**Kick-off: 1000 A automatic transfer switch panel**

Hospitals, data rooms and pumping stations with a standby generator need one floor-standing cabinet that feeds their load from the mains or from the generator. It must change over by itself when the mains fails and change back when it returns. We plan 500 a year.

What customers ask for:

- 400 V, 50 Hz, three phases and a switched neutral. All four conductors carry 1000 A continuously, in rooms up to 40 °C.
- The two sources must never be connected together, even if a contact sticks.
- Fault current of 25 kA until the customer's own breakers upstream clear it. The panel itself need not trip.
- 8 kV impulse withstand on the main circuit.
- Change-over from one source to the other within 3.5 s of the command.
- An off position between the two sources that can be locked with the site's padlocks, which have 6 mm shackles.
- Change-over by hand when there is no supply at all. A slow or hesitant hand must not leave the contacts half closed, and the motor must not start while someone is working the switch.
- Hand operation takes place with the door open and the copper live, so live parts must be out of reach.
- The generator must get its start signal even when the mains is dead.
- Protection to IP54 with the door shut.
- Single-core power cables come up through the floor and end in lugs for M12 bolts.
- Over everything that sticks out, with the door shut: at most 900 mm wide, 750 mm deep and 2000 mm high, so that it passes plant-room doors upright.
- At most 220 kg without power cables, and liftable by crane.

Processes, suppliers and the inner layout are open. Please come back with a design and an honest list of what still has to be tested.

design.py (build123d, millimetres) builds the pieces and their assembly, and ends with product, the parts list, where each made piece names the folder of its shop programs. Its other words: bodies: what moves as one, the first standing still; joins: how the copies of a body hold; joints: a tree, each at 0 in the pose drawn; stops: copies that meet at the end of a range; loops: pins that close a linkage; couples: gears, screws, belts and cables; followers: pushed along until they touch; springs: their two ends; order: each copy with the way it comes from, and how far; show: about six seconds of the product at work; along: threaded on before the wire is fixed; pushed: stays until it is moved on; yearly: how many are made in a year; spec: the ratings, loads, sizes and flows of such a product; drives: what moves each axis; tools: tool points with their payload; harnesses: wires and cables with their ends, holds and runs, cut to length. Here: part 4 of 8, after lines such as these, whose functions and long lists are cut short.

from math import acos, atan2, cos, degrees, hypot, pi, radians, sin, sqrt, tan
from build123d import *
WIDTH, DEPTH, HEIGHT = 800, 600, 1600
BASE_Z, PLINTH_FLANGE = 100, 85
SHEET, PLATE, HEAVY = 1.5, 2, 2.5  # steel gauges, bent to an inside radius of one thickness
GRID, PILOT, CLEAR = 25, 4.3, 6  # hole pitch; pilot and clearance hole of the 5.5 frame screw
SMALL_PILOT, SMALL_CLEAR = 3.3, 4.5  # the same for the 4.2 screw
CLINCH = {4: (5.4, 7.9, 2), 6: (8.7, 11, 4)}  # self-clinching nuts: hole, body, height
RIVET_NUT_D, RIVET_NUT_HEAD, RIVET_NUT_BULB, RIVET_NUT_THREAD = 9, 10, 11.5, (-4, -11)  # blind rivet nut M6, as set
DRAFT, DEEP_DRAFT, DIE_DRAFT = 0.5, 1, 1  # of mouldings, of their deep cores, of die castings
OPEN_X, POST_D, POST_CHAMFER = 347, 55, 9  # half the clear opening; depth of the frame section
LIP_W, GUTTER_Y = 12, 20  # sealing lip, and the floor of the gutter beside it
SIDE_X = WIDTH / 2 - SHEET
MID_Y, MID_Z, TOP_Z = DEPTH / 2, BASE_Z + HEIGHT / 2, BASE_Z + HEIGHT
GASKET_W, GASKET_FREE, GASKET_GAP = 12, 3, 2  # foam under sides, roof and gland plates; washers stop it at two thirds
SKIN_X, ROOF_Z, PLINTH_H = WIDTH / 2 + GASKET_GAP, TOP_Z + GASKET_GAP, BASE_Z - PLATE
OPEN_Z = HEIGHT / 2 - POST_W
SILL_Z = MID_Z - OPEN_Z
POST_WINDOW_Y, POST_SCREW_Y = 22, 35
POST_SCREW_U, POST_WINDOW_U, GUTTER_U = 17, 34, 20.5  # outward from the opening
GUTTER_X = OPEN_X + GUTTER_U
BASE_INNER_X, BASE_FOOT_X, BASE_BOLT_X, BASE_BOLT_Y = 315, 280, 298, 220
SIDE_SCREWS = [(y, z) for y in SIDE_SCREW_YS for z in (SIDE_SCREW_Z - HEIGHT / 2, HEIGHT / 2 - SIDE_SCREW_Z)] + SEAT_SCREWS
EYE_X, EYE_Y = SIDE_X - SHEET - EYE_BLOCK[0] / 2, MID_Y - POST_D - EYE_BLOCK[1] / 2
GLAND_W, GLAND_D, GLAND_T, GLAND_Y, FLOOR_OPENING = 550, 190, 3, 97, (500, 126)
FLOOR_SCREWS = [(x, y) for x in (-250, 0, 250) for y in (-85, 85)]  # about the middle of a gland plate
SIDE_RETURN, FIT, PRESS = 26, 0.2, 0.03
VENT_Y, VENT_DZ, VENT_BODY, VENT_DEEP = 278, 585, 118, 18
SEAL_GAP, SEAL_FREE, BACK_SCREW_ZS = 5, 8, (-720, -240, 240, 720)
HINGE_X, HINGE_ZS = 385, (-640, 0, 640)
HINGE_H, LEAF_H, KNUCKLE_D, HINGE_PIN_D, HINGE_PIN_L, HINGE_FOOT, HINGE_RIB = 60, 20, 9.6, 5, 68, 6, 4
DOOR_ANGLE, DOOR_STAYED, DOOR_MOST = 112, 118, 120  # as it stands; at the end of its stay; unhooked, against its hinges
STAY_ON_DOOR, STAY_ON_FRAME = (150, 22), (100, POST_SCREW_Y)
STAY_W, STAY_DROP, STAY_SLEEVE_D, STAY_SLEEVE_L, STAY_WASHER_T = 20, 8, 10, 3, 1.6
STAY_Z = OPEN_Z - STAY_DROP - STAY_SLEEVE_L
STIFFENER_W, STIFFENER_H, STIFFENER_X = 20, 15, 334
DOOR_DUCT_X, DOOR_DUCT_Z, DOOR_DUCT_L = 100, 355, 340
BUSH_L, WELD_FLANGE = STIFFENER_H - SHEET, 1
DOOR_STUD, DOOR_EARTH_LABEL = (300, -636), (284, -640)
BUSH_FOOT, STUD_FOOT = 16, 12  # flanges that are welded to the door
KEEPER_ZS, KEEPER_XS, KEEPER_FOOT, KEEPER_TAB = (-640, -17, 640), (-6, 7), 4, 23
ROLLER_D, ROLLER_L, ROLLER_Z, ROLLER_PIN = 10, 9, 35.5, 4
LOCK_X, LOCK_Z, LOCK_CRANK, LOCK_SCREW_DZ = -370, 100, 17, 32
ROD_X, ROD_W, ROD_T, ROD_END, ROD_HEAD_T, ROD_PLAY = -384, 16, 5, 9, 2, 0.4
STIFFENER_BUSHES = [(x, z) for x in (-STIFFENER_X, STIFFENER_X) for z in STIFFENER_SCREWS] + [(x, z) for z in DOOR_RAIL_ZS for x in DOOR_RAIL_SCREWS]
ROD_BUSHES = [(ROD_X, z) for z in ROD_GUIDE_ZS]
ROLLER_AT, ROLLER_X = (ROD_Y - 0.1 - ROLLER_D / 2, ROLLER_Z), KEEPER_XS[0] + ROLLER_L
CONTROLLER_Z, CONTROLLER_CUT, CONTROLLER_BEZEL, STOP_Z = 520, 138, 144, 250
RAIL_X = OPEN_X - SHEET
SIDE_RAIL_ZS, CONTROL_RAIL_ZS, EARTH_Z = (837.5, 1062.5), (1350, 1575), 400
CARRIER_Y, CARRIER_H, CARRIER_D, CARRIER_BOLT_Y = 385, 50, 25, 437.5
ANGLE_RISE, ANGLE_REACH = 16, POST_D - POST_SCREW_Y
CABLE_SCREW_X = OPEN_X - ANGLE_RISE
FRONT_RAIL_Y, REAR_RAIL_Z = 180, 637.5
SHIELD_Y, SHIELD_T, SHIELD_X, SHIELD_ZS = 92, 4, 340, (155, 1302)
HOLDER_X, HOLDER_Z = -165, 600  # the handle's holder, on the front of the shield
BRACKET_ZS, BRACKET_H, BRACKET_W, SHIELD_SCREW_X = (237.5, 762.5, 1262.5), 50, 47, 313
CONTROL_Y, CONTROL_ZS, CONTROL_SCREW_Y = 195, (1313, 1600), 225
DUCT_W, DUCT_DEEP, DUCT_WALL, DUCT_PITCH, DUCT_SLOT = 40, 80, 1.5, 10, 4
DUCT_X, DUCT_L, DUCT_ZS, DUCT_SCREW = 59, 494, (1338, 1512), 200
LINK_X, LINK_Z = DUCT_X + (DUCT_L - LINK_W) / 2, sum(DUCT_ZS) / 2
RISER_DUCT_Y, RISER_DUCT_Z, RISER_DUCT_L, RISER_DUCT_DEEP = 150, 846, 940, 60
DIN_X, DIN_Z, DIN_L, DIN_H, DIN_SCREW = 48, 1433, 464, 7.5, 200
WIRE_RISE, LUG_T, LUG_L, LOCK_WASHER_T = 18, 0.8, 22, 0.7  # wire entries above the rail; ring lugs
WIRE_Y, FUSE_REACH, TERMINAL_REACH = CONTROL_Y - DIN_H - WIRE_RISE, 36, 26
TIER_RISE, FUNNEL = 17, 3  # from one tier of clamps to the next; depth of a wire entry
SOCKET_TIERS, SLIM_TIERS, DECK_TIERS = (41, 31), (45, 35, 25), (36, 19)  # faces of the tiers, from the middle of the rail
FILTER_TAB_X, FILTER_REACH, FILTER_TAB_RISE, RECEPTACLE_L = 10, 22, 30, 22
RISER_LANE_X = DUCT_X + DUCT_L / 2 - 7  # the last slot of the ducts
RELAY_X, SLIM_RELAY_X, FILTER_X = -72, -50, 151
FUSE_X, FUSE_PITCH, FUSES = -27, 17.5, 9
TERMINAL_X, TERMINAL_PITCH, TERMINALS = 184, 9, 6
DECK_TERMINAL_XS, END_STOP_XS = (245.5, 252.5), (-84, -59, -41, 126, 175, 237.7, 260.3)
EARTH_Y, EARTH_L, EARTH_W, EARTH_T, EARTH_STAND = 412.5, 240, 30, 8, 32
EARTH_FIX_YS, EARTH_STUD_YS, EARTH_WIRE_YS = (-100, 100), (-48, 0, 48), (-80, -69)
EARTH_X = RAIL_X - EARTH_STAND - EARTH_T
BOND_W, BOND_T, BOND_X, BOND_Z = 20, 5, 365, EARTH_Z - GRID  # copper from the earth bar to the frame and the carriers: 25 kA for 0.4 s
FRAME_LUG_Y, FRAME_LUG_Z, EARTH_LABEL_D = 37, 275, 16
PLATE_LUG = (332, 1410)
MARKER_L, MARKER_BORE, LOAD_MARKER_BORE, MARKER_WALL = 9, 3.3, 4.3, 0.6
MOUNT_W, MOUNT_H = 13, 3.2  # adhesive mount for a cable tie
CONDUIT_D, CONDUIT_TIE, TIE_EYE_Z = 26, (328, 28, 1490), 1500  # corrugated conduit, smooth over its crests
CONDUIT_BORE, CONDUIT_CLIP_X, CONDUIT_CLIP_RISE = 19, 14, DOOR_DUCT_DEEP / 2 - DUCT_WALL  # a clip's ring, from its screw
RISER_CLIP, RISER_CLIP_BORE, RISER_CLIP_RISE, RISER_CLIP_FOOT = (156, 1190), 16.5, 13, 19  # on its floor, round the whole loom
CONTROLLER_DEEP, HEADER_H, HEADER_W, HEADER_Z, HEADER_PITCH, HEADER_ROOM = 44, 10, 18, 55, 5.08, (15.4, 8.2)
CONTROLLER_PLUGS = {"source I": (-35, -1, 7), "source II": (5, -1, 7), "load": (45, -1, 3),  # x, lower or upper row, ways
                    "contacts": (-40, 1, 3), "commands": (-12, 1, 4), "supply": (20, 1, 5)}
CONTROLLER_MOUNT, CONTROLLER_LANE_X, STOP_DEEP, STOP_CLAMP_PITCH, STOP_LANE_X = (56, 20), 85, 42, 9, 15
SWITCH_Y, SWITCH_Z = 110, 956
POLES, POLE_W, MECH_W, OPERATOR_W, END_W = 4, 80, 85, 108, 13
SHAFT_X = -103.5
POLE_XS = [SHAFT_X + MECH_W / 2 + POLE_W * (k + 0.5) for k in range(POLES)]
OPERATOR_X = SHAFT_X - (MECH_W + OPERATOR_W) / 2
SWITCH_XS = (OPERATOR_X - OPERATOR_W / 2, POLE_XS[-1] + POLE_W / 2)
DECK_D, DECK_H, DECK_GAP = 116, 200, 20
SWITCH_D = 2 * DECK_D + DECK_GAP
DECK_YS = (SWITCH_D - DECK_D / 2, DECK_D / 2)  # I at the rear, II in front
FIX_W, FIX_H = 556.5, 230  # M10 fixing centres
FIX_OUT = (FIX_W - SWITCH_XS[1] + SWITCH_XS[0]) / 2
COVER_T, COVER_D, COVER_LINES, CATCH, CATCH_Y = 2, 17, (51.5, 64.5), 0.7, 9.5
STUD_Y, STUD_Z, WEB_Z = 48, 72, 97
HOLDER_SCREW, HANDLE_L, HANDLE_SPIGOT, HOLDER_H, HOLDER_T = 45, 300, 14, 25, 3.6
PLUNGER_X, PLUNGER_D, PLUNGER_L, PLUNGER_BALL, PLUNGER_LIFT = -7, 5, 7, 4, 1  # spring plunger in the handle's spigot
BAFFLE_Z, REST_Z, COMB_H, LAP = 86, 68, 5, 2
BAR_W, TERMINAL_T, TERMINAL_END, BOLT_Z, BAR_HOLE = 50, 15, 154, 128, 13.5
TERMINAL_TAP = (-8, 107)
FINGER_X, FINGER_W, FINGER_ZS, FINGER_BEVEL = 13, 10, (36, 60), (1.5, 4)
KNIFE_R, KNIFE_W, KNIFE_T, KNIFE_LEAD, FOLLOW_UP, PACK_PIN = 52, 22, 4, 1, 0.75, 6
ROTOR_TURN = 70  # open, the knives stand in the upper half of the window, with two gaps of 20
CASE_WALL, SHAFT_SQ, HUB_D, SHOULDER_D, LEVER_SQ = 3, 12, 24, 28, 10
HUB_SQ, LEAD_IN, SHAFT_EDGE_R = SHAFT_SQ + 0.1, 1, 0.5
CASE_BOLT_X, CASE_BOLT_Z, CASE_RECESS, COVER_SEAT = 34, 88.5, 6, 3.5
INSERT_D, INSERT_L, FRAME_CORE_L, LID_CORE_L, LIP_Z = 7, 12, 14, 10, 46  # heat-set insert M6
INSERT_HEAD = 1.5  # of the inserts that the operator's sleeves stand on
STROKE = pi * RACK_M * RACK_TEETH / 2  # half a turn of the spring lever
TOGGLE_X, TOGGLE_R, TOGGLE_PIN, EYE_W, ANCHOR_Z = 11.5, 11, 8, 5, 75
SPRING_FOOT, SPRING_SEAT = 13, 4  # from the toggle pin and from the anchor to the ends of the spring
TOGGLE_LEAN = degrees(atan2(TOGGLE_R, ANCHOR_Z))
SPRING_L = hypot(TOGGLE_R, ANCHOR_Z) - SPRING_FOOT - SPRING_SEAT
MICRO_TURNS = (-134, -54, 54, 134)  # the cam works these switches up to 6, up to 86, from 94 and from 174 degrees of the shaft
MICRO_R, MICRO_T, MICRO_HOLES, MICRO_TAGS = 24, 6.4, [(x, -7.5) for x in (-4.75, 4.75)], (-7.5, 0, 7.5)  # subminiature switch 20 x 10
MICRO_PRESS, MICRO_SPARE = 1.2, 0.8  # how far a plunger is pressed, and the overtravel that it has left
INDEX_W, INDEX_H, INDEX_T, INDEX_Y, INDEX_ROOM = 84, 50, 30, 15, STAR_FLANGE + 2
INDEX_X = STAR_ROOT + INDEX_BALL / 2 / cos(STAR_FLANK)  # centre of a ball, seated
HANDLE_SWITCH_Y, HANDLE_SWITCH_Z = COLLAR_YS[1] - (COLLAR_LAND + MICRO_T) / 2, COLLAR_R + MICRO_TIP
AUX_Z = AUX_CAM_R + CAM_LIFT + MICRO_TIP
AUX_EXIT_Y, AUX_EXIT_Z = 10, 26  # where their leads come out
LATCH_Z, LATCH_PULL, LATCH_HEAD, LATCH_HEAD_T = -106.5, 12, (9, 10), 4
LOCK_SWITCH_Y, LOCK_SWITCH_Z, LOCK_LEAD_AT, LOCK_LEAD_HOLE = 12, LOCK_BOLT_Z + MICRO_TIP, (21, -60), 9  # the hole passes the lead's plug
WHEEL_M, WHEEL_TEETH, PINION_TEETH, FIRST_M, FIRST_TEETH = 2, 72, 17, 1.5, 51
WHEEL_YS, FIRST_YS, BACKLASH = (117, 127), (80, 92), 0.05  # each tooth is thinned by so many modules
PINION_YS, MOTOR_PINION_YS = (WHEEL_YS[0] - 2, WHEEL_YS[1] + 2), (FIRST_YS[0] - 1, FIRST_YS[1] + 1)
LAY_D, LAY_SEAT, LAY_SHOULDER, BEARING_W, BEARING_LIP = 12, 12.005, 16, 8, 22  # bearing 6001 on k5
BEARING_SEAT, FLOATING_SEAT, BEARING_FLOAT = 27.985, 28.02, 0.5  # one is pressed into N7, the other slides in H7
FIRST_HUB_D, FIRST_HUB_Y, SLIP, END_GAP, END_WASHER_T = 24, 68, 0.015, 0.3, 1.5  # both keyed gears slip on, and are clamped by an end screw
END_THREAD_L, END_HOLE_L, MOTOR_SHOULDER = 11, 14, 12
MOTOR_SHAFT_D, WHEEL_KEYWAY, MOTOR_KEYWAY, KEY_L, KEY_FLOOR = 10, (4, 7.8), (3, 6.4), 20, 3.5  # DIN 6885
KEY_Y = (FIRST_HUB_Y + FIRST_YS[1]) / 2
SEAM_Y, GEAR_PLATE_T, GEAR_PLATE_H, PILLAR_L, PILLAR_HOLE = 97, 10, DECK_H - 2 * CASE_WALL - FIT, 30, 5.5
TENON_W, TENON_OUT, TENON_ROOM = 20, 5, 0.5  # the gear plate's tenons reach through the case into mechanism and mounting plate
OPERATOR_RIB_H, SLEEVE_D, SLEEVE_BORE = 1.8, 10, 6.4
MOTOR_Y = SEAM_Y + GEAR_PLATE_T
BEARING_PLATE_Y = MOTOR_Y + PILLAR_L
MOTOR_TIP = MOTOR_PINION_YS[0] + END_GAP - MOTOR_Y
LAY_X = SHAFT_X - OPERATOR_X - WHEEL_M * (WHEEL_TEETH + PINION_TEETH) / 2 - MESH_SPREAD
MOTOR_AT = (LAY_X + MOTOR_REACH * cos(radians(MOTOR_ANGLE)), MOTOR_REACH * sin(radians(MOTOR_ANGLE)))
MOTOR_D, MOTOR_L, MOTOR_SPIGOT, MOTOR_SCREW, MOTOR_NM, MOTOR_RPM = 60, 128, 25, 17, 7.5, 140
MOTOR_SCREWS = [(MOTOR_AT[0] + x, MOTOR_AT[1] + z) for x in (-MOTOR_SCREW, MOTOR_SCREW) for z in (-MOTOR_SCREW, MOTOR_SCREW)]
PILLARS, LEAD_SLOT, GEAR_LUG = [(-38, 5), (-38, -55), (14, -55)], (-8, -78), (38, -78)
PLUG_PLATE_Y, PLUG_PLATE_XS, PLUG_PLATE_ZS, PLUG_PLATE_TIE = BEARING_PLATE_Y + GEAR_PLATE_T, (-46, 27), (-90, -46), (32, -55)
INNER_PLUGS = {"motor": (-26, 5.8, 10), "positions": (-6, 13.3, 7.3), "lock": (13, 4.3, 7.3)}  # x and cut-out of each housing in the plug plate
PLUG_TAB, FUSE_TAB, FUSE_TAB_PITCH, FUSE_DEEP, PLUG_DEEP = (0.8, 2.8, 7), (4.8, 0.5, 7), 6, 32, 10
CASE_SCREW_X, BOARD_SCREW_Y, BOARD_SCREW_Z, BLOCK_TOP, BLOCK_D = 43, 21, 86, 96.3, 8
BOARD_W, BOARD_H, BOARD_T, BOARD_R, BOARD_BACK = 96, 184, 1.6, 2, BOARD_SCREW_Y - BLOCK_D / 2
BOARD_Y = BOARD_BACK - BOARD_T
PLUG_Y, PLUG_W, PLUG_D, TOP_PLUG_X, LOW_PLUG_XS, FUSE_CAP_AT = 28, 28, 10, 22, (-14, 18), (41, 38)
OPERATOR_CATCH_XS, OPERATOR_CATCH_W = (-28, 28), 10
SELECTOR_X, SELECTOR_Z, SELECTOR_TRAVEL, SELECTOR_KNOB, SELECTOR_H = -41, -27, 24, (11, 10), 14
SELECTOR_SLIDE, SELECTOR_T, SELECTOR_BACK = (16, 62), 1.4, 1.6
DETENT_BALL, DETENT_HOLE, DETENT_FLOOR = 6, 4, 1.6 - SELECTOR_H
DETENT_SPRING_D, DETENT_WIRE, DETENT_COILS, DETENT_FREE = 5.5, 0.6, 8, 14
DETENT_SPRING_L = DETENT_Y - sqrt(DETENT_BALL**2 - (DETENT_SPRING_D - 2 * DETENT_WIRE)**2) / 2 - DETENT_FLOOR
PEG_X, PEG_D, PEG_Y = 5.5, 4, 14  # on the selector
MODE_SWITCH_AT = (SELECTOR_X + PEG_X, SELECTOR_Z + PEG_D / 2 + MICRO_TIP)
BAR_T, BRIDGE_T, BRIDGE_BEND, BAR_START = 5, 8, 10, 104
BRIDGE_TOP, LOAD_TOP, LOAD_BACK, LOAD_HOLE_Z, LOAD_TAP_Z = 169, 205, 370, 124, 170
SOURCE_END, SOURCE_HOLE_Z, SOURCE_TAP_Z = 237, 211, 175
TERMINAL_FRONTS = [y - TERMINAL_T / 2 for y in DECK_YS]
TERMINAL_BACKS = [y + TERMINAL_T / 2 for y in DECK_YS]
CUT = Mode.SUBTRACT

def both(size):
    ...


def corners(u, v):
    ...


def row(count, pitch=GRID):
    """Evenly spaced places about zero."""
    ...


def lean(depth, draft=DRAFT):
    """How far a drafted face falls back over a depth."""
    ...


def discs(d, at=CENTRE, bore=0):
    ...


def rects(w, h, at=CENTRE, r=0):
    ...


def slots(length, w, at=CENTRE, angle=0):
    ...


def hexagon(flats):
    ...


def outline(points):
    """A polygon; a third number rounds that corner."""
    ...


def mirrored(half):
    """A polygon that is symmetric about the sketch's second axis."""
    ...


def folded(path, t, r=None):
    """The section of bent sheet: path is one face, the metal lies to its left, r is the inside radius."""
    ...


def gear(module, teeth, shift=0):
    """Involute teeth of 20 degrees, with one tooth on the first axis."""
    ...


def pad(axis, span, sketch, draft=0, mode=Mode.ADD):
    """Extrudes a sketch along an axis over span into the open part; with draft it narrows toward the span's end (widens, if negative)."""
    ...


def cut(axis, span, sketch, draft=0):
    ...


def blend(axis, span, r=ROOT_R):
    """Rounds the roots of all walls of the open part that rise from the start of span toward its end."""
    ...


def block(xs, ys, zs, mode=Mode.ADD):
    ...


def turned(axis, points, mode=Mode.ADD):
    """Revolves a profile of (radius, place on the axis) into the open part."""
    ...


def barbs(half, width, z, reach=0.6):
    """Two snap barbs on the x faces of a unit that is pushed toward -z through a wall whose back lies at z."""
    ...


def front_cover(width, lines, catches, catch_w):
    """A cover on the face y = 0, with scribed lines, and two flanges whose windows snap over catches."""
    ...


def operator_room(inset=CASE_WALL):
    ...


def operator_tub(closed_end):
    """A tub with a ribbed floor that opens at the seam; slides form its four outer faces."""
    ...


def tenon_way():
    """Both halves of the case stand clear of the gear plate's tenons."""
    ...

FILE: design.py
def make_operator_rear():
    with BuildPart() as part:
        operator_tub(SWITCH_D)
        cut("y", (SEAM_Y, SEAM_Y + LAP + FIT), operator_room(CASE_WALL / 2), 2)
        cut("y", (SEAM_Y, MOTOR_Y + TENON_ROOM), tenon_way(), DRAFT)
        for side in both(1):
            cut("z", (side * DECK_H / 2, side * (DECK_H / 2 - 2 * CASE_WALL)), discs(3.5, [(x, SEAM_Y + GEAR_PLATE_T / 2) for x in both(CASE_SCREW_X)]), DRAFT)
        window = rects(2 * (DECK_D + DECK_GAP - SEAM_Y), 176, [(SEAM_Y, 0)], r=3)  # the main wheel reaches in here, and under it the mechanism's leads
        cut("x", (OPERATOR_W / 2 - 2 * CASE_WALL, OPERATOR_W / 2), window, -DRAFT)
        grooves = slots(2 * (DECK_YS[0] + STUD_Y - SEAM_Y) + SLEEVE_D + 2, SLEEVE_D + 2, [(SEAM_Y, z) for z in both(STUD_Z)])
        cut("x", (OPERATOR_W / 2, OPERATOR_W / 2 - INSERT_HEAD - FIT), grooves, DRAFT)  # it slides on over the inserts' heads once the leads are plugged
    return part.part


def make_operator_cover():
    with BuildPart() as part:
        front_cover(OPERATOR_W, COVER_LINES[1:], OPERATOR_CATCH_XS, OPERATOR_CATCH_W)
        cut("y", (-COVER_T, 0), rects(SELECTOR_KNOB[0] + 0.4, SELECTOR_KNOB[1] + SELECTOR_TRAVEL, [(SELECTOR_X, SELECTOR_Z - SELECTOR_TRAVEL / 2)], r=1))
        cut("y", (-COVER_T, 0.4 - COVER_T), rects(10, 0.8, [(SELECTOR_X + 12, SELECTOR_Z - z) for z in (0, SELECTOR_TRAVEL)]))
    return part.part


def make_selector():
    """Motor (up) or manual (down): a slide with the detent's spring and ball in its knob, and a T-shaped peg for the mode switch."""
    top = PEG_D / 2 + lean(BOARD_Y - MICRO_T / 2 - SELECTOR_T)
    peg = mirrored([(1.8, top), (1.8, top - SELECTOR_T), (SELECTOR_T / 2, top - SELECTOR_T, 0.5), (SELECTOR_T / 2, -PEG_D / 2)])
    with BuildPart() as part:
        pad("y", (0, SELECTOR_T), rects(*SELECTOR_SLIDE, r=1))
        pad("y", (0, -COVER_T), rects(*SELECTOR_KNOB, r=1))
        pad("y", (-COVER_T, -SELECTOR_H), rects(*SELECTOR_KNOB, r=1), 3)
        pad("y", (SELECTOR_T, PEG_Y), Pos(PEG_X, 0) * peg, DRAFT)
        blend("y", (SELECTOR_T, PEG_Y), 0.4)
        cut("y", (DETENT_FLOOR, SELECTOR_T), rects(DETENT_BALL, DETENT_BALL, r=1), -DRAFT)
    return part.part


def make_detent_spring():
    return make_ring(DETENT_SPRING_D - 2 * DETENT_WIRE, DETENT_SPRING_D, DETENT_SPRING_L)


def gear_plate_outline():
    return rects(OPERATOR_W - 2 * CASE_WALL - 0.4, GEAR_PLATE_H, r=4) + rects(OPERATOR_W + 2 * TENON_OUT, TENON_W, r=LEAD_IN) - slots(50, 16, [LEAD_SLOT])


def bearing_plate_outline():
    return rects(74, 82, [(-10, -23)], r=8)


def make_gear_plate():
    """Its tenons pass the main wheel's thrust to the mechanism's lid and the mounting plate, so that the case doesn't carry it."""
    span, z = (SEAM_Y, MOTOR_Y), GEAR_PLATE_H / 2
    with BuildPart() as part:
        pad("y", span, gear_plate_outline())
        cut("y", span, discs(MOTOR_SPIGOT, [MOTOR_AT]))
        cut("y", span, discs(SMALL_CLEAR, MOTOR_SCREWS))
        cut("y", span, discs(BEARING_LIP, [(LAY_X, 0)]))
        cut("y", (MOTOR_Y - BEARING_W, MOTOR_Y), discs(BEARING_SEAT, [(LAY_X, 0)]))
        cut("y", span, discs(5, PILLARS))
        cut("y", span, discs(4, [GEAR_LUG]))
        for side in both(1):
            cut("z", (side * (z - 9), side * z), discs(3, [(x, sum(span) / 2) for x in both(CASE_SCREW_X)]))
            cut("z", (side * (z - 11), side * z), discs(2.5, [(x, sum(span) / 2) for x in both(CASE_SCREW_X)]))
    return part.part


def make_bearing_plate():
    span = (BEARING_PLATE_Y, BEARING_PLATE_Y + GEAR_PLATE_T)
    with BuildPart() as part:
        pad("y", span, bearing_plate_outline())
        cut("y", span, discs(BEARING_LIP, [(LAY_X, 0)]))
        cut("y", (BEARING_PLATE_Y, BEARING_PLATE_Y + BEARING_W + BEARING_FLOAT), discs(FLOATING_SEAT, [(LAY_X, 0)]))
        cut("y", span, discs(PILLAR_HOLE, PILLARS))
    return part.part


def make_plug_plate():
    """Under the two lower pillar screws. The housings of the operator's loom snap into it, and the position leads are tied to its tongue."""
    span, (left, right), (low, top), (tie, z) = (PLUG_PLATE_Y, PLUG_PLATE_Y + SHEET), PLUG_PLATE_XS, PLUG_PLATE_ZS, PLUG_PLATE_TIE
    tongue = [(right, 3, 1), (tie + 5, 3, 1), (tie + 5, 6, 1), (tie + 10, 6, 2)]
    with BuildPart() as part:
        pad("y", span, outline([(right, top, 4), (left, top, 4), (left, low, 4), (right, low, 4),
                                *[(u, z - v, r) for u, v, r in tongue], *[(u, z + v, r) for u, v, r in tongue[::-1]]]))
        cut("y", span, discs(PILLAR_HOLE, PILLARS[1:]))
        for x, w, h in INNER_PLUGS.values():
            cut("y", span, rects(w, h, [(x, LEAD_SLOT[1])]))
    return part.part


def make_layshaft():
    """The pinion of the second stage is cut on it."""
    start = FIRST_HUB_Y + END_GAP
    with BuildPart() as part:
        pad("y", (start, BEARING_PLATE_Y + BEARING_W + 0.5), discs(LAY_SEAT))
        chamfer(part.edges().filter_by(GeomType.CIRCLE), 0.5)
        pad("y", (MOTOR_Y, BEARING_PLATE_Y), discs(LAY_SHOULDER))
        pad("y", PINION_YS, gear(WHEEL_M, PINION_TEETH))
        cut("z", (KEY_FLOOR, LAY_D), slots(KEY_L, WHEEL_KEYWAY[0], [(0, KEY_Y)], 90))
        for d, deep in ((4, END_THREAD_L), (SMALL_PILOT, END_HOLE_L)):
            cut("y", (start, start + deep), discs(d))
    return part.part


def keyed_bore(span, shaft, keyway):
    cut("y", span, discs(shaft + SLIP))
    block(both(keyway[0] / 2), span, (0, keyway[1]), CUT)


def make_first_wheel():
    with BuildPart() as part:
        pad("y", FIRST_YS, gear(FIRST_M, FIRST_TEETH))
        pad("y", (FIRST_HUB_Y, FIRST_YS[0]), discs(FIRST_HUB_D))
        keyed_bore((FIRST_HUB_Y, FIRST_YS[1]), LAY_SEAT, WHEEL_KEYWAY)
    return part.part


def make_motor_pinion():
    with BuildPart() as part:
        pad("y", MOTOR_PINION_YS, gear(FIRST_M, PINION_TEETH))
        keyed_bore(MOTOR_PINION_YS, MOTOR_SHAFT_D, MOTOR_KEYWAY)
    return part.part


def make_key():
    with BuildPart() as part:
        pad("z", (KEY_FLOOR, KEY_FLOOR + WHEEL_KEYWAY[0]), slots(KEY_L, WHEEL_KEYWAY[0], angle=90))
    return part.part


def make_motor_case():
    r, spigot, bore = MOTOR_D / 2, MOTOR_SPIGOT / 2 - 0.02, MOTOR_SHOULDER / 2 + 0.05
    with BuildPart() as part:
        turned("y", [(bore, -3), (spigot, -3), (spigot, 0), (r, 0), (r, 45), (r - 1, 45), (r - 1, MOTOR_L, 4), (0, MOTOR_L), (0, 20), (bore, 20)])
        cut("y", (0, 10), discs(4, corners(MOTOR_SCREW, MOTOR_SCREW)))
    return part.part


def make_motor_shaft():
    shoulder = MOTOR_PINION_YS[1] - MOTOR_Y
    with BuildPart() as part:
        pad("y", (MOTOR_TIP, shoulder), discs(MOTOR_SHAFT_D))
        chamfer(part.edges().sort_by(Axis.Y)[0], 0.5)
        pad("y", (shoulder, 19.9), discs(MOTOR_SHOULDER))
        cut("y", (MOTOR_TIP, MOTOR_TIP + END_THREAD_L), discs(4))
        pad("z", (3, MOTOR_KEYWAY[1] - FIT), slots(12, MOTOR_KEYWAY[0], [(0, sum(FIRST_YS) / 2 - MOTOR_Y)], 90))
    return part.part


def make_operator_board():
    with BuildPart() as part:
        pad("z", (0, BOARD_T), rects(BOARD_W, BOARD_H, r=BOARD_R))
        cut("z", (0, BOARD_T), discs(3.2, corners(CASE_SCREW_X, BOARD_SCREW_Z)))
    return part.part


def make_board_block():
    with BuildPart() as part:
        block(both(5), both(BLOCK_D / 2), (-4, BLOCK_TOP - BOARD_SCREW_Z))
        cut("y", both(BLOCK_D / 2), discs(3))
        cut("z", (3, BLOCK_TOP - BOARD_SCREW_Z), discs(3))
    return part.part


def make_plug():
    """Five-way through-wall terminal block, with screw clamps outside and tabs 2.8 inside; the wall's outside is z = 0."""
    with BuildPart() as part:
        pad("z", (-PLUG_DEEP, 0), rects(PLUG_W, PLUG_D))
        pad("z", (-PLUG_DEEP - PLUG_TAB[2], -PLUG_DEEP), rects(*PLUG_TAB[:2], [(x, 0) for x in row(5, HEADER_PITCH)]))
        pad("z", (0, 11), rects(PLUG_W + 2, PLUG_D + 2))
        cut("z", (5, 11), rects(3.2, 4, [(x, 0) for x in row(5, 5.08)]))
        cut("y", (-PLUG_D / 2 - 1, -PLUG_D / 2 + 1), discs(3.4, [(x, 6) for x in row(5, 5.08)]))
        barbs(PLUG_W / 2, 6, -3.7)
    return part.part


def make_operator_fuse():
    with BuildPart() as part:
        turned("z", [(0, -FUSE_DEEP), (6, -FUSE_DEEP), (6, 0), (7.5, 0), (7.5, 3), (5.5, 3), (5.5, 10, 1), (0, 10)])
        pad("z", (-FUSE_DEEP - FUSE_TAB[2], -FUSE_DEEP), rects(*FUSE_TAB[:2], [(0, y) for y in row(2, FUSE_TAB_PITCH)]))  # tabs 4.8
        cut("z", (8.5, 10), rects(8, 1.2))
        barbs(6, 3, -3.7)
    return part.part


# ---------------------------------------------------------------- Copper bars
def make_source_bar():
    """Two of them clasp each lower phase terminal; the cable lug goes between their ends, on an M12 stud."""
    with BuildPart() as part:
        block(both(BAR_W / 2), (0, BAR_T), (-SOURCE_END, -BAR_START))
        cut("y", (0, BAR_T), discs(BAR_HOLE, [(0, -BOLT_Z), (0, -SOURCE_HOLE_Z)]))
        cut("y", (0, BAR_T), discs(4, [(0, -SOURCE_TAP_Z)]))
    return part.part


def arch(front, back, top, end, end_hole, t=BAR_T, r=BAR_T):
    """A bar that rises from a terminal, runs back and comes down to end."""
    pad("x", both(BAR_W / 2), folded([(back, end), (back, top), (front, top), (front, BAR_START)], t, r))
    cut("y", (front, front + t), discs(BAR_HOLE, [(0, BOLT_Z)]))
    cut("y", (back - t, back), discs(BAR_HOLE, [(0, end_hole)]))


def make_bridge():
    with BuildPart() as part:
        arch(TERMINAL_BACKS[1], TERMINAL_FRONTS[0], BRIDGE_TOP, BAR_START, BOLT_Z, BRIDGE_T, BRIDGE_BEND)
    return part.part


def make_load_bar():
    with BuildPart() as part:
        arch(TERMINAL_FRONTS[1] - BAR_T, LOAD_BACK, LOAD_TOP, LOAD_HOLE_Z - 20, LOAD_HOLE_Z)
        cut("y", (TERMINAL_FRONTS[1] - BAR_T, TERMINAL_FRONTS[1]), discs(4, [(0, LOAD_TAP_Z)]))
    return part.part


def make_load_riser():
    with BuildPart() as part:
        arch(TERMINAL_BACKS[0], LOAD_BACK - BAR_T, LOAD_TOP - BAR_T, LOAD_HOLE_Z - 20, LOAD_HOLE_Z)
    return part.part


# ---------------------------------------------------------------- Standard parts
HEX_FLATS = {4: 7, 5: 8, 6: 10, 8: 13, 10: 16, 12: 18}
HEX_HEAD = {6: 4, 8: 5.3, 10: 6.4, 12: 7.5}
NUT_H = {4: 3.2, 5: 4.7, 6: 5.2, 8: 6.8, 10: 8.4, 12: 10.8}
PAN_HEAD = {2: (4, 1.6), 3: (5.6, 2.4), 4: (8, 3.1), 5: (9.5, 3.7), 6: (12, 4.6)}
CAP_HEAD = {4: 7, 5: 8.5, 6: 10}


def make_ring(bore, d, height):
    with BuildPart() as part:
        pad("z", (0, height), discs(d, bore=bore))
    return part.part


def make_ball(d):
    with BuildPart() as part:
        Sphere(d / 2)
    return part.part


def make_bolt(d, length):
    with BuildPart() as part:
        pad("z", (0, HEX_HEAD[d]), hexagon(HEX_FLATS[d]))
        pad("z", (-length, 0), discs(d))
    return part.part


def make_nut(d):
    with BuildPart() as part:
        pad("z", (0, NUT_H[d]), hexagon(HEX_FLATS[d]))
        cut("z", (0, NUT_H[d]), discs(d))
    return part.part


def cross_head(shank, head, high):
    with BuildPart() as part:
        turned("z", [*shank, (head / 2, 0), (head / 2, 0.55 * high), (head / 3, high), (0, high)])
        for size in ((head / 2, head / 9), (head / 9, head / 2)):
            cut("z", (high / 2, high), rects(*size))
    return part.part


def make_pan_screw(d, length):
    return cross_head([(0, -length), (d / 2, -length), (d / 2, 0)], *PAN_HEAD[d])


def make_tapping_screw(d, length):
    return cross_head([(0, -length), (d / 10, -length), (d / 2, 0.8 * d - length), (d / 2, 0)], 1.9 * d, 0.83 * d)


def make_cap_screw(d, length):
    with BuildPart() as part:
        turned("z", [(0, -length), (d / 2, -length), (d / 2, 0), (CAP_HEAD[d] / 2, 0), (CAP_HEAD[d] / 2, d), (0, d)])
        cut("z", (d / 2, d), hexagon(d - 1))
    return part.part


def make_button_screw(length):
    with BuildPart() as part:
        turned("z", [(0, -length), (3, -length), (3, 0), (5.25, 0), (5.25, 3.3, 2.6), (0, 3.3)])
        cut("z", (1.2, 3.3), hexagon(4))
    return part.part


def make_countersunk_screw(d, length):
    with BuildPart() as part:
        turned("z", [(0, -length), (d / 2, -length), (d / 2, -0.62 * d), (1.12 * d, 0), (0, 0)])
        cut("z", (-0.45 * d, 0), hexagon(0.6 * d))
    return part.part


def make_stud(d, length):
    with BuildPart() as part:
        pad("z", (-length, 0), discs(d))
    return part.part


def make_insert():
    with BuildPart() as part:
        pad("z", (-INSERT_L, 0), discs(INSERT_D, bore=6))
    return part.part


def make_headed_insert():
    with BuildPart() as part:
        add(make_insert())
        pad("z", (0, INSERT_HEAD), discs(SLEEVE_D, bore=6))
    return part.part


def make_rivet_nut():
    """As set from the front: its head lies flush in the sheet, and its thin sleeve has folded to a bulb behind it."""
    r, head, bulb, (start, end) = RIVET_NUT_D / 2, RIVET_NUT_HEAD / 2, RIVET_NUT_BULB / 2, RIVET_NUT_THREAD
    with BuildPart() as part:
        turned("z", [(3.7, 0), (head, 0), (r, r - head), (r, -SHEET), (bulb, -SHEET), (bulb, -2 * SHEET), (r, -2 * SHEET), (r, end), (3, end), (3, start), (3.7, start)])
    return part.part


def make_weld_stud():
    with BuildPart() as part:
        turned("z", [(0, -WELD_FLANGE), (STUD_FOOT / 2, -WELD_FLANGE), (STUD_FOOT / 2, 0), (3, 0), (3, 15), (0, 15)])
    return part.part


def make_weld_bush():
    with BuildPart() as part:
        turned("z", [(0, 0), (BUSH_FOOT / 2, 0), (BUSH_FOOT / 2, WELD_FLANGE), (5, WELD_FLANGE), (5, BUSH_L), (2.5, BUSH_L), (2.5, 2), (0, 2)])
    return part.part


def make_shoulder_screw():
    neck = ROD_T + ROD_PLAY
    with BuildPart() as part:
        turned("z", [(0, -7), (2.5, -7), (2.5, 0), (3, 0), (3, neck), (5.5, neck), (5.5, neck + ROD_HEAD_T), (0, neck + ROD_HEAD_T)])
        cut("z", (neck, neck + ROD_HEAD_T), hexagon(3))
    return part.part


def make_clinch_nut(d):
    hole, body, high = CLINCH[d]
    with BuildPart() as part:
        turned("z", [(d / 2, -0.9), (hole / 2, -0.9), (hole / 2, 0), (body / 2, 0), (body / 2, high), (d / 2, high)])
    return part.part


def make_ring_lug(hole):
    """Insulated crimp lug; its sleeve lies along x."""
    with BuildPart() as part:
        pad("z", (0, LUG_T), discs(2 * hole))
        block((0, 10), both(2), (0, LUG_T))
        pad("x", (8, LUG_L), discs(5.6, [(0, 3)]))
        cut("z", (0, LUG_T), discs(hole))
    return part.part


def make_conduit_tie():
    """Holds the conduit to the upright, above the loop that follows the door."""
    foot, y, z = Vector(OPEN_X, POST_SCREW_Y, TIE_EYE_Z) - Vector(CONDUIT_TIE)
    with BuildPart() as part:
        pad("z", both(2.4), discs(CONDUIT_D + 3, bore=CONDUIT_D + 0.4))
        block((CONDUIT_D / 2 + 0.5, foot), both(4), both(3))
        pad("x", (foot - SHEET, foot), slots(hypot(y, z) + 12, 12, [(y / 2, z / 2)], degrees(atan2(z, y))))  # eyelet
        cut("x", (foot - SHEET, foot), discs(CLEAR, [(y, z)]))
    return part.part


def make_conduit_clip():
    """Holds an end of the conduit: one on the control plate, one in the door duct."""
    rise = CONDUIT_CLIP_RISE
    with BuildPart() as part:
        pad("x", (CONDUIT_CLIP_X - 2.4, CONDUIT_CLIP_X + 2.4), discs(CONDUIT_D + 3, [(0, rise)], CONDUIT_D + 0.4))
        block((CONDUIT_CLIP_X - 3, CONDUIT_CLIP_X + 3), both(4), (0, rise - CONDUIT_D / 2 - 0.5))
        pad("z", (0, SHEET), slots(CONDUIT_CLIP_X + 12, 12, [(CONDUIT_CLIP_X / 2, 0)]))
        cut("z", (0, SHEET), discs(SMALL_CLEAR))
    return part.part


def make_tie_mount():
    """The leads lie along x on its bridge."""
    with BuildPart() as part:
        pad("z", (0, 1), rects(MOUNT_W, MOUNT_W, r=1.5))
        pad("z", (1, MOUNT_H), rects(7, 4))
        block(both(1.6), both(2), (1, MOUNT_H - 1), CUT)
    return part.part


def make_marker(bore):
    return make_ring(bore, bore + 2 * MARKER_WALL, MARKER_L)


def make_riser_clip():
    """A tie on an adhesive foot; the loom lies along x."""
    with BuildPart() as part:
        pad("z", (0, SHEET), rects(RISER_CLIP_FOOT, RISER_CLIP_FOOT, r=2))
        block(both(3), both(3), (0, RISER_CLIP_RISE - RISER_CLIP_BORE / 2 - 0.3))
        pad("x", both(2.4), discs(RISER_CLIP_BORE + 2.6, [(0, RISER_CLIP_RISE)], RISER_CLIP_BORE))
    return part.part


# ---------------------------------------------------------------- Places of the copies
UP, DOWN, FRONT, BACK, RIGHT, LEFT = Rot(), Rot(180, 0, 0), Rot(90, 0, 0), Rot(-90, 0, 0), Rot(0, 90, 0), Rot(0, -90, 0)  # where z points
OVER, ROUND = Rot(0, 180, 0), Rot(0, 0, 180)
INWARD = {-1: RIGHT, 1: LEFT}
MIDDLE, FLOOR = Pos(0, MID_Y, MID_Z), Pos(0, MID_Y, 0)
DOOR = Pos(HINGE_X, 0, MID_Z) * Rot(0, 0, DOOR_ANGLE) * Pos(-HINGE_X, 0, 0)
STAY_PIVOTS = [DOOR * Pos(*STAY_ON_DOOR, STAY_Z), Pos(*STAY_ON_FRAME, MID_Z + OPEN_Z - STAY_DROP) * DOWN]
STAY_EYE, STAY_SLOT = (pivot * Pos(0, 0, STAY_SLEEVE_L / 2) for pivot in STAY_PIVOTS)
STAY = Plane(STAY_EYE.position, x_dir=STAY_SLOT.position - STAY_EYE.position).location
REAR = Pos(0, DEPTH, MID_Z) * ROUND
LOCK = DOOR * Pos(LOCK_X, -SEAL_GAP - PLATE, LOCK_Z)
SWITCH = Pos(0, SWITCH_Y, SWITCH_Z)
SHAFT, OPERATOR = SWITCH * Pos(SHAFT_X, 0, 0), SWITCH * Pos(OPERATOR_X, 0, 0)
LAYSHAFT, MOTOR = OPERATOR * Pos(LAY_X, 0, 0) * OVER, OPERATOR * Pos(MOTOR_AT[0], 0, MOTOR_AT[1])
ENDS = [SWITCH * Pos(SWITCH_XS[0], 0, 0) * OVER, SWITCH * Pos(SWITCH_XS[1], 0, 0)]
HOLDER = Pos(HOLDER_X, SHIELD_Y, HOLDER_Z) * Rot(0, 0, -90)
HANDLE_CATCH = HOLDER * Pos(HOLDER_H + PLUNGER_X, 0, SHAFT_SQ / 2)

# Mechanism II is mechanism I turned over, so half a turn of the shaft opens I and then closes II. Pairs are (I, II).
FRAMES = [SHAFT * Pos(0, DECK_YS[0], 0), SHAFT * Pos(0, DECK_YS[1], 0) * DOWN]
MECHS = [frame * DOWN for frame in FRAMES]
CRANKS = [MECHS[0], MECHS[1] * OVER]

SLIDES = [mech * Pos(0, 0, z) for mech, z in zip(MECHS, both(STROKE / 2))]
LEVERS = [MECHS[0], MECHS[1] * DOWN]
ANCHORS = [mech * end * Pos(0, 0, ANCHOR_Z) * Rot(tilt, 0, 0) for mech, tilt in zip(MECHS, (TOGGLE_LEAN, -TOGGLE_LEAN)) for end in (UP, DOWN)]
SPRINGS = [anchor * Pos(TOGGLE_X, 0, -SPRING_SEAT - SPRING_L) for anchor in ANCHORS]
POLE_PLACES = [SWITCH * Pos(x, y, 0) for y in DECK_YS for x in POLE_XS]
ROTORS = [pole * Rot(ROTOR_TURN * (k // POLES), 0, 0) for k, pole in enumerate(POLE_PLACES)]
KNIVES = [rotor * Pos(x, 0, 0) * turn * Pos(-(FINGER_W + KNIFE_T) / 2, 0, 0) for rotor in ROTORS for x in both(FINGER_X) for turn in (UP, ROUND)]
INDEX = SHAFT * Pos(0, SWITCH_D, 0)
INDEX_BALLS = [INDEX * Pos(side * INDEX_X, INDEX_Y, 0) * INWARD[side] for side in both(1)]
POSITION_SWITCHES = [SHAFT * Pos(0, DECK_D + DECK_GAP - MICRO_T / 2, 0) * Rot(0, turn, 0) * Pos(0, 0, -MICRO_R) for turn in MICRO_TURNS]
PLUNGER_LIFTS = (0, 0, MICRO_PRESS, MICRO_PRESS)
LATCH, LOCK_SWITCH = SHAFT * Pos(0, 0, LATCH_Z), SHAFT * Pos(0, LOCK_SWITCH_Y + MICRO_T / 2, -LOCK_SWITCH_Z)
HANDLE_SWITCH = SHAFT * Pos(0, HANDLE_SWITCH_Y + MICRO_T / 2, HANDLE_SWITCH_Z) * OVER
AUX_SWITCHES = [ENDS[1] * Pos(HEAVY + MICRO_T / 2, y, AUX_Z) * Rot(0, 0, -90) * OVER for y in DECK_YS]
AUX_LIFTS = (0, MICRO_PRESS)
AUX_EXITS = [ENDS[1] * Pos(END_W, AUX_EXIT_Y + y, z) * RIGHT for y, z in ((3.5, AUX_EXIT_Z), (-3.5, AUX_EXIT_Z), (0, -AUX_EXIT_Z))]  # II, common, I
SELECTOR = OPERATOR * Pos(SELECTOR_X, 0, SELECTOR_Z)
MODE_SWITCH = OPERATOR * Pos(MODE_SWITCH_AT[0], BOARD_Y - MICRO_T / 2, MODE_SWITCH_AT[1]) * OVER
NEUTRAL_X, PHASE_XS = POLE_XS[0], POLE_XS[1:]

# Bolted laps of the bars: x, z, front face, back face.
UPPER_LAPS = [(x, BOLT_Z, TERMINAL_FRONTS[1] - BAR_T, TERMINAL_BACKS[1] + BRIDGE_T) for x in POLE_XS]
INNER_LAPS = [(x, BOLT_Z, TERMINAL_FRONTS[0] - BRIDGE_T, TERMINAL_BACKS[0] + BAR_T) for x in POLE_XS]
LOAD_LAPS = [(x, LOAD_HOLE_Z, LOAD_BACK - 2 * BAR_T, LOAD_BACK) for x in POLE_XS]
LOWER_LAPS = [(x, -BOLT_Z, front - BAR_T * (x in PHASE_XS), back + BAR_T * (x in PHASE_XS))
              for front, back in zip(TERMINAL_FRONTS, TERMINAL_BACKS) for x in POLE_XS]
LUG_LAPS = [(PHASE_XS[1], -SOURCE_HOLE_Z, TERMINAL_FRONTS[1] - BAR_T, TERMINAL_BACKS[1] + BAR_T)]
LAPS = UPPER_LAPS + INNER_LAPS + LOAD_LAPS + LOWER_LAPS + LUG_LAPS

# Voltage taps on the bars, earth studs, and screw places that several pieces share.
NEUTRAL_TAP, *LOAD_TAPS = [SWITCH * Pos(x, TERMINAL_FRONTS[1] - BAR_T, LOAD_TAP_Z) * FRONT * Rot(0, 0, 15) for x in POLE_XS]
SOURCE_TAPS = [SWITCH * Pos(x, y, z) * FRONT * Rot(0, 0, 40 * (x in PHASE_XS))
              for front in TERMINAL_FRONTS
               for x, y, z in [(NEUTRAL_X + TERMINAL_TAP[0], front, -TERMINAL_TAP[1])] + [(x, front - BAR_T, -SOURCE_TAP_Z) for x in PHASE_XS]]
EARTH = Pos(EARTH_X, EARTH_Y, EARTH_Z)
EARTH_STRIP, LINK_POST = Pos(EARTH_X, CARRIER_BOLT_Y, EARTH_Z), Pos(OPEN_X + POST_WINDOW_U, DEPTH - POST_D, BOND_Z)
CARRIER_POSTS = [(Pos(side * RAIL_X, CARRIER_BOLT_Y, z + v) * INWARD[side], HEAVY + BOND_T * (side > 0))
                 for z in SIDE_RAIL_ZS for side in both(1) for v in row(2)]
EARTH_JOINTS = {  # the faces under the bolts' heads, and under their nuts
    "Carrier": ([post * Pos(0, 0, grip) for post, grip in CARRIER_POSTS], [post * DOWN * Pos(0, 0, SHEET) for post, _ in CARRIER_POSTS]),
    "Earth bar": ([EARTH * Pos(-grip, y, 0) * LEFT for y, grip in zip(EARTH_FIX_YS, (0, BOND_T))], [Pos(OPEN_X, EARTH_Y + y, EARTH_Z) * RIGHT for y in EARTH_FIX_YS]),
    "Strip": ([EARTH_STRIP * LEFT], [EARTH_STRIP * Pos(EARTH_T + BOND_T, 0, 0) * RIGHT]),
    "Earth stud": ([EARTH * Pos(EARTH_T, y, 0) * RIGHT for y in EARTH_STUD_YS], [EARTH * Pos(0, y, 0) * LEFT for y in EARTH_STUD_YS])}
FLOOR_EARTHS = [FLOOR * Pos(x, 0, BASE_Z + SHEET) for x in both(BASE_BOLT_X)]
GEAR_EARTH = OPERATOR * Pos(GEAR_LUG[0], MOTOR_Y, GEAR_LUG[1]) * BACK * ROUND
EARTH_TAPS = [EARTH * Pos(0, y, 0) * LEFT for y in EARTH_WIRE_YS] + [GEAR_EARTH]
FRAME_EARTH = Pos(OPEN_X, FRAME_LUG_Y, FRAME_LUG_Z) * LEFT
DOOR_EARTH = DOOR * Pos(DOOR_STUD[0], WELD_FLANGE - SEAL_GAP, DOOR_STUD[1]) * BACK * Rot(0, 0, -90)
PLATE_EARTH = Pos(PLATE_LUG[0], CONTROL_Y + PLATE, PLATE_LUG[1]) * FRONT * Rot(0, 0, -90)
CONTROLLER, STOP_SWITCH = (DOOR * Pos(0, -SEAL_GAP - PLATE, z) * FRONT for z in (CONTROLLER_Z, STOP_Z))
PLUGS = [OPERATOR * Pos(TOP_PLUG_X, PLUG_Y, DECK_H / 2)] + [OPERATOR * Pos(x, PLUG_Y, -DECK_H / 2) * OVER for x in LOW_PLUG_XS]
PLUG_WAYS = [PLUGS[plug] * Pos(-row(5, 5.08)[pin], 0, 0) for plug, pins in ((2, (0, 1, 2, 3)), (1, (4, 3, 2))) for pin in pins]  # commands, then L, N and earth
GLAND_PLATES = [FLOOR * Pos(0, y, BASE_Z + GASKET_GAP) for y in both(GLAND_Y)]
FLOOR_POSTS = [plate * Pos(x, y, 0) for plate in GLAND_PLATES for x, y in FLOOR_SCREWS]
SIDES = [MIDDLE, MIDDLE * OVER]
SIDE_POSTS = [side * Pos(SIDE_X, y, z) * RIGHT for side in SIDES for y, z in SIDE_SCREWS]
VENTS = [Pos(side * SKIN_X, VENT_Y, MID_Z + z) * Rot(0, 0, side * 90) * FRONT for side in (1, -1) for z in both(VENT_DZ)]
BASE_BOLTS = [FLOOR * Pos(x, y, 0) for x, y in corners(BASE_BOLT_X, BASE_BOLT_Y)]
EYES = [FLOOR * Pos(x, y, TOP_Z) for x, y in corners(EYE_X, EYE_Y)]
GUTTER_POSTS = [(Pos(x, GUTTER_Y, MID_Z + z), foot) for x, zs, foot in ((GUTTER_X, HINGE_ZS, HINGE_FOOT), (-GUTTER_X, KEEPER_ZS, KEEPER_FOOT)) for z in zs]
BACK_POSTS = [REAR * Pos(x, 0, z) for x in both(GUTTER_X) for z in BACK_SCREW_ZS]
ROLLERS = [Pos(ROLLER_X - GUTTER_X, ROLLER_AT[0], MID_Z + z + ROLLER_Z) * LEFT for z in KEEPER_ZS]
STIFFENER_POSTS = [DOOR * Pos(x, -SEAL_GAP, z) * BACK for x, z in STIFFENER_BUSHES]
ROD_POSTS = [DOOR * Pos(x, -SEAL_GAP, z) * BACK for x, z in ROD_BUSHES]
DOOR_DUCT = DOOR * Pos(DOOR_DUCT_X, STIFFENER_H - SEAL_GAP, DOOR_DUCT_Z) * BACK
RISER_DUCT = Pos(RAIL_X, RISER_DUCT_Y, RISER_DUCT_Z) * LEFT
LIGHT_RAILS = [(side, z) for z in CONTROL_RAIL_ZS for side in both(1)] + [(1, EARTH_Z)]
SIDE_RAILS = [(side, z) for z in SIDE_RAIL_ZS for side in both(1)]
REAR_ANGLES = [Pos(side * OPEN_X, DEPTH - POST_D, REAR_RAIL_Z) * (OVER if side > 0 else UP) for side in both(1)]
FRONT_ANGLES = [Pos(x, FRONT_RAIL_Y, SILL_Z) * LEFT for x in both(CABLE_SCREW_X)]
CABLE_POSTS = [angle * Pos(ANGLE_RISE, 0, 0) for angle in REAR_ANGLES + FRONT_ANGLES]
BRACKETS = [Pos(side * OPEN_X, SHIELD_Y + SHIELD_T, z) * (OVER if side > 0 else UP) for z in BRACKET_ZS for side in both(1)]
SHIELD_POSTS = [bracket * Pos(OPEN_X - SHIELD_SCREW_X, 0, 0) for bracket in BRACKETS]
FIXINGS = [end * Pos(FIX_OUT, CARRIER_Y - SWITCH_Y, z) for end in ENDS for z in both(FIX_H / 2)]
CASE_BOLTS = [SHAFT * Pos(x, 0, z) for x, z in corners(CASE_BOLT_X, CASE_BOLT_Z)]
STUDS = [ENDS[1] * Pos(0, y + u, z) for y in DECK_YS for u, z in corners(STUD_Y, STUD_Z)]
BLOCKS = [OPERATOR * end * Pos(x, BOARD_SCREW_Y, BOARD_SCREW_Z) for end in (UP, OVER) for x in both(CASE_SCREW_X)]
BEARINGS = [LAYSHAFT * Pos(0, MOTOR_Y, 0) * FRONT, LAYSHAFT * Pos(0, BEARING_PLATE_Y, 0) * BACK]
GEAR_ENDS = [LAYSHAFT * Pos(0, FIRST_HUB_Y, 0) * FRONT, MOTOR * Pos(0, MOTOR_PINION_YS[0], 0) * FRONT]
DUCTS = [Pos(DUCT_X, CONTROL_Y, z) * FRONT for z in DUCT_ZS]
LINK_DUCT = Pos(LINK_X, CONTROL_Y, LINK_Z) * FRONT * Rot(0, 0, 90)
FUSE_XS = [FUSE_X + k * FUSE_PITCH for k in range(FUSES)]
TERMINAL_XS = [TERMINAL_X + k * TERMINAL_PITCH for k in range(TERMINALS)]


def on_rail(*xs):
    return [Pos(x, CONTROL_Y - DIN_H, DIN_Z) * FRONT for x in xs]


def nearest_slot(place, first):
    return first + DUCT_PITCH * round((place - first) / DUCT_PITCH)


def clamp(x, reach, rise=0, slot=None):
    """The floor of a wire entry on the rail; z points through the nearest slot into the upper (reach > 0) or lower duct."""
    wall = DUCT_ZS[reach > 0] + both(DUCT_W / 2)[reach < 0]
    return along((x, WIRE_Y - rise, DIN_Z + reach), (slot or nearest_slot(x, RISER_LANE_X), WIRE_Y - rise, wall))


def tier_clamp(x, tiers, side, tier=0, slot=None):
    return clamp(x, side * (tiers[tier] - FUNNEL), tier * TIER_RISE, slot)


def along(start, end):
    return Plane(start, z_dir=Vector(end) - Vector(start)).location


def lifted(places, height):
    return [place * Pos(0, 0, height) for place in places]


def facing(places, way, height=0):
    return [place * way * Pos(0, 0, height) for place in places]


def sleeve_end(lug):
    """Where the wire leaves a ring lug, along z."""
    return lug * Pos(LUG_L, 0, 3) * RIGHT


# The clamps on the rail: fuses F, terminals X, neutral and generator terminals, supply relay K1, start relay K2, filter.
ENDS_OF_DEVICE = {"bottom": -1, "top": 1}
DECK_SLOTS = [nearest_slot(DECK_TERMINAL_XS[1], RISER_LANE_X) - x for x in (DUCT_PITCH, 0)]
CLAMPS = {
    **{f"F{k} {end}": clamp(x, side * FUSE_REACH) for end, side in ENDS_OF_DEVICE.items() for k, x in enumerate(FUSE_XS, 1)},
    **{f"X{k} {end}": tier_clamp(x, [TERMINAL_REACH], side) for end, side in ENDS_OF_DEVICE.items() for k, x in enumerate(TERMINAL_XS, 1)},
    **{f"XN{k + 1} {end}": tier_clamp(DECK_TERMINAL_XS[k], DECK_TIERS, side, 0, DECK_SLOTS[k]) for end, side in ENDS_OF_DEVICE.items() for k in range(2)},
    **{f"XG{k + 1} top": tier_clamp(DECK_TERMINAL_XS[k], DECK_TIERS, 1, 1, DECK_SLOTS[k]) for k in range(2)},
    **{f"K1 {name}": tier_clamp(RELAY_X + x, SOCKET_TIERS, side, tier, nearest_slot(RELAY_X + x * (1 - tier), RISER_LANE_X))
       for names, side, tier in ((("11", "21"), 1, 0), (("A1", "A2"), 1, 1), (("14", "24"), -1, 0)) for name, x in zip(names, both(4))},
    **{f"K2 {name}": tier_clamp(SLIM_RELAY_X, SLIM_TIERS, side, tier)
       for names, side in ((("A1", "A2"), 1), (("12", "11"), -1)) for tier, name in enumerate(names)},
    **{f"filter {name}": Pos(FILTER_X + x, CONTROL_Y - DIN_H - FILTER_TAB_RISE, DIN_Z - FILTER_REACH - RECEPTACLE_L) * DOWN
       for name, x in zip("LN", both(FILTER_TAB_X))}}
SOURCE_POLES = [f"{pole} {deck}" for deck in ("I", "II") for pole in ("N", "L1", "L2", "L3")]
TAPS = dict(zip(["N load", "L3 load"] + SOURCE_POLES, [NEUTRAL_TAP, LOAD_TAPS[2]] + SOURCE_TAPS))
OPERATOR_WAYS = dict(zip([f"operator {name}" for name in ("common", "I", "0", "II", "L", "N", "PE")], PLUG_WAYS))
AUX_LEADS = ("auxiliary II", "auxiliary common", "auxiliary I")
MARKERS = {**{name: sleeve_end(lug) * Pos(0, 0, 0.5) for name, lug in TAPS.items()},
           **{name: place * Pos(0, 0, 11.5) for name, place in OPERATOR_WAYS.items()},
           **{name: CLAMPS[name] * Pos(0, 0, 8)
              for name in [f"F{k + 1} {end}" for end in ENDS_OF_DEVICE for k in range(FUSES)] + [f"X{k + 1} top" for k in range(TERMINALS)]},
           **dict(zip(AUX_LEADS, lifted(AUX_EXITS, 0.5)))}
LOAD_MARKERS = ("N load", "L3 load", "F8 bottom", "F9 bottom")

# Fingers that are broken out of the ducts: where ducts meet, where a bundle comes in, and for thick or twin wires.
LAST_FINGER = RISER_LANE_X + DUCT_PITCH / 2
DUCT_GAPS = [(LAST_FINGER - k * DUCT_PITCH - DUCT_X, side) for k in range(3) for side in both(1)] \
    + [(nearest_slot(x, LAST_FINGER) - DUCT_X, 1) for x in (RELAY_X + 4, *FUSE_XS[-2:], *[FILTER_X + x for x in both(FILTER_TAB_X)])]
DOOR_DUCT_GAPS = [(x - DOOR_DUCT_X, -1) for x in [x for x, side, _ in CONTROLLER_PLUGS.values() if side < 0] + [CONTROLLER_LANE_X]] \
    + [(STOP_LANE_X - DOOR_DUCT_X, 1)]
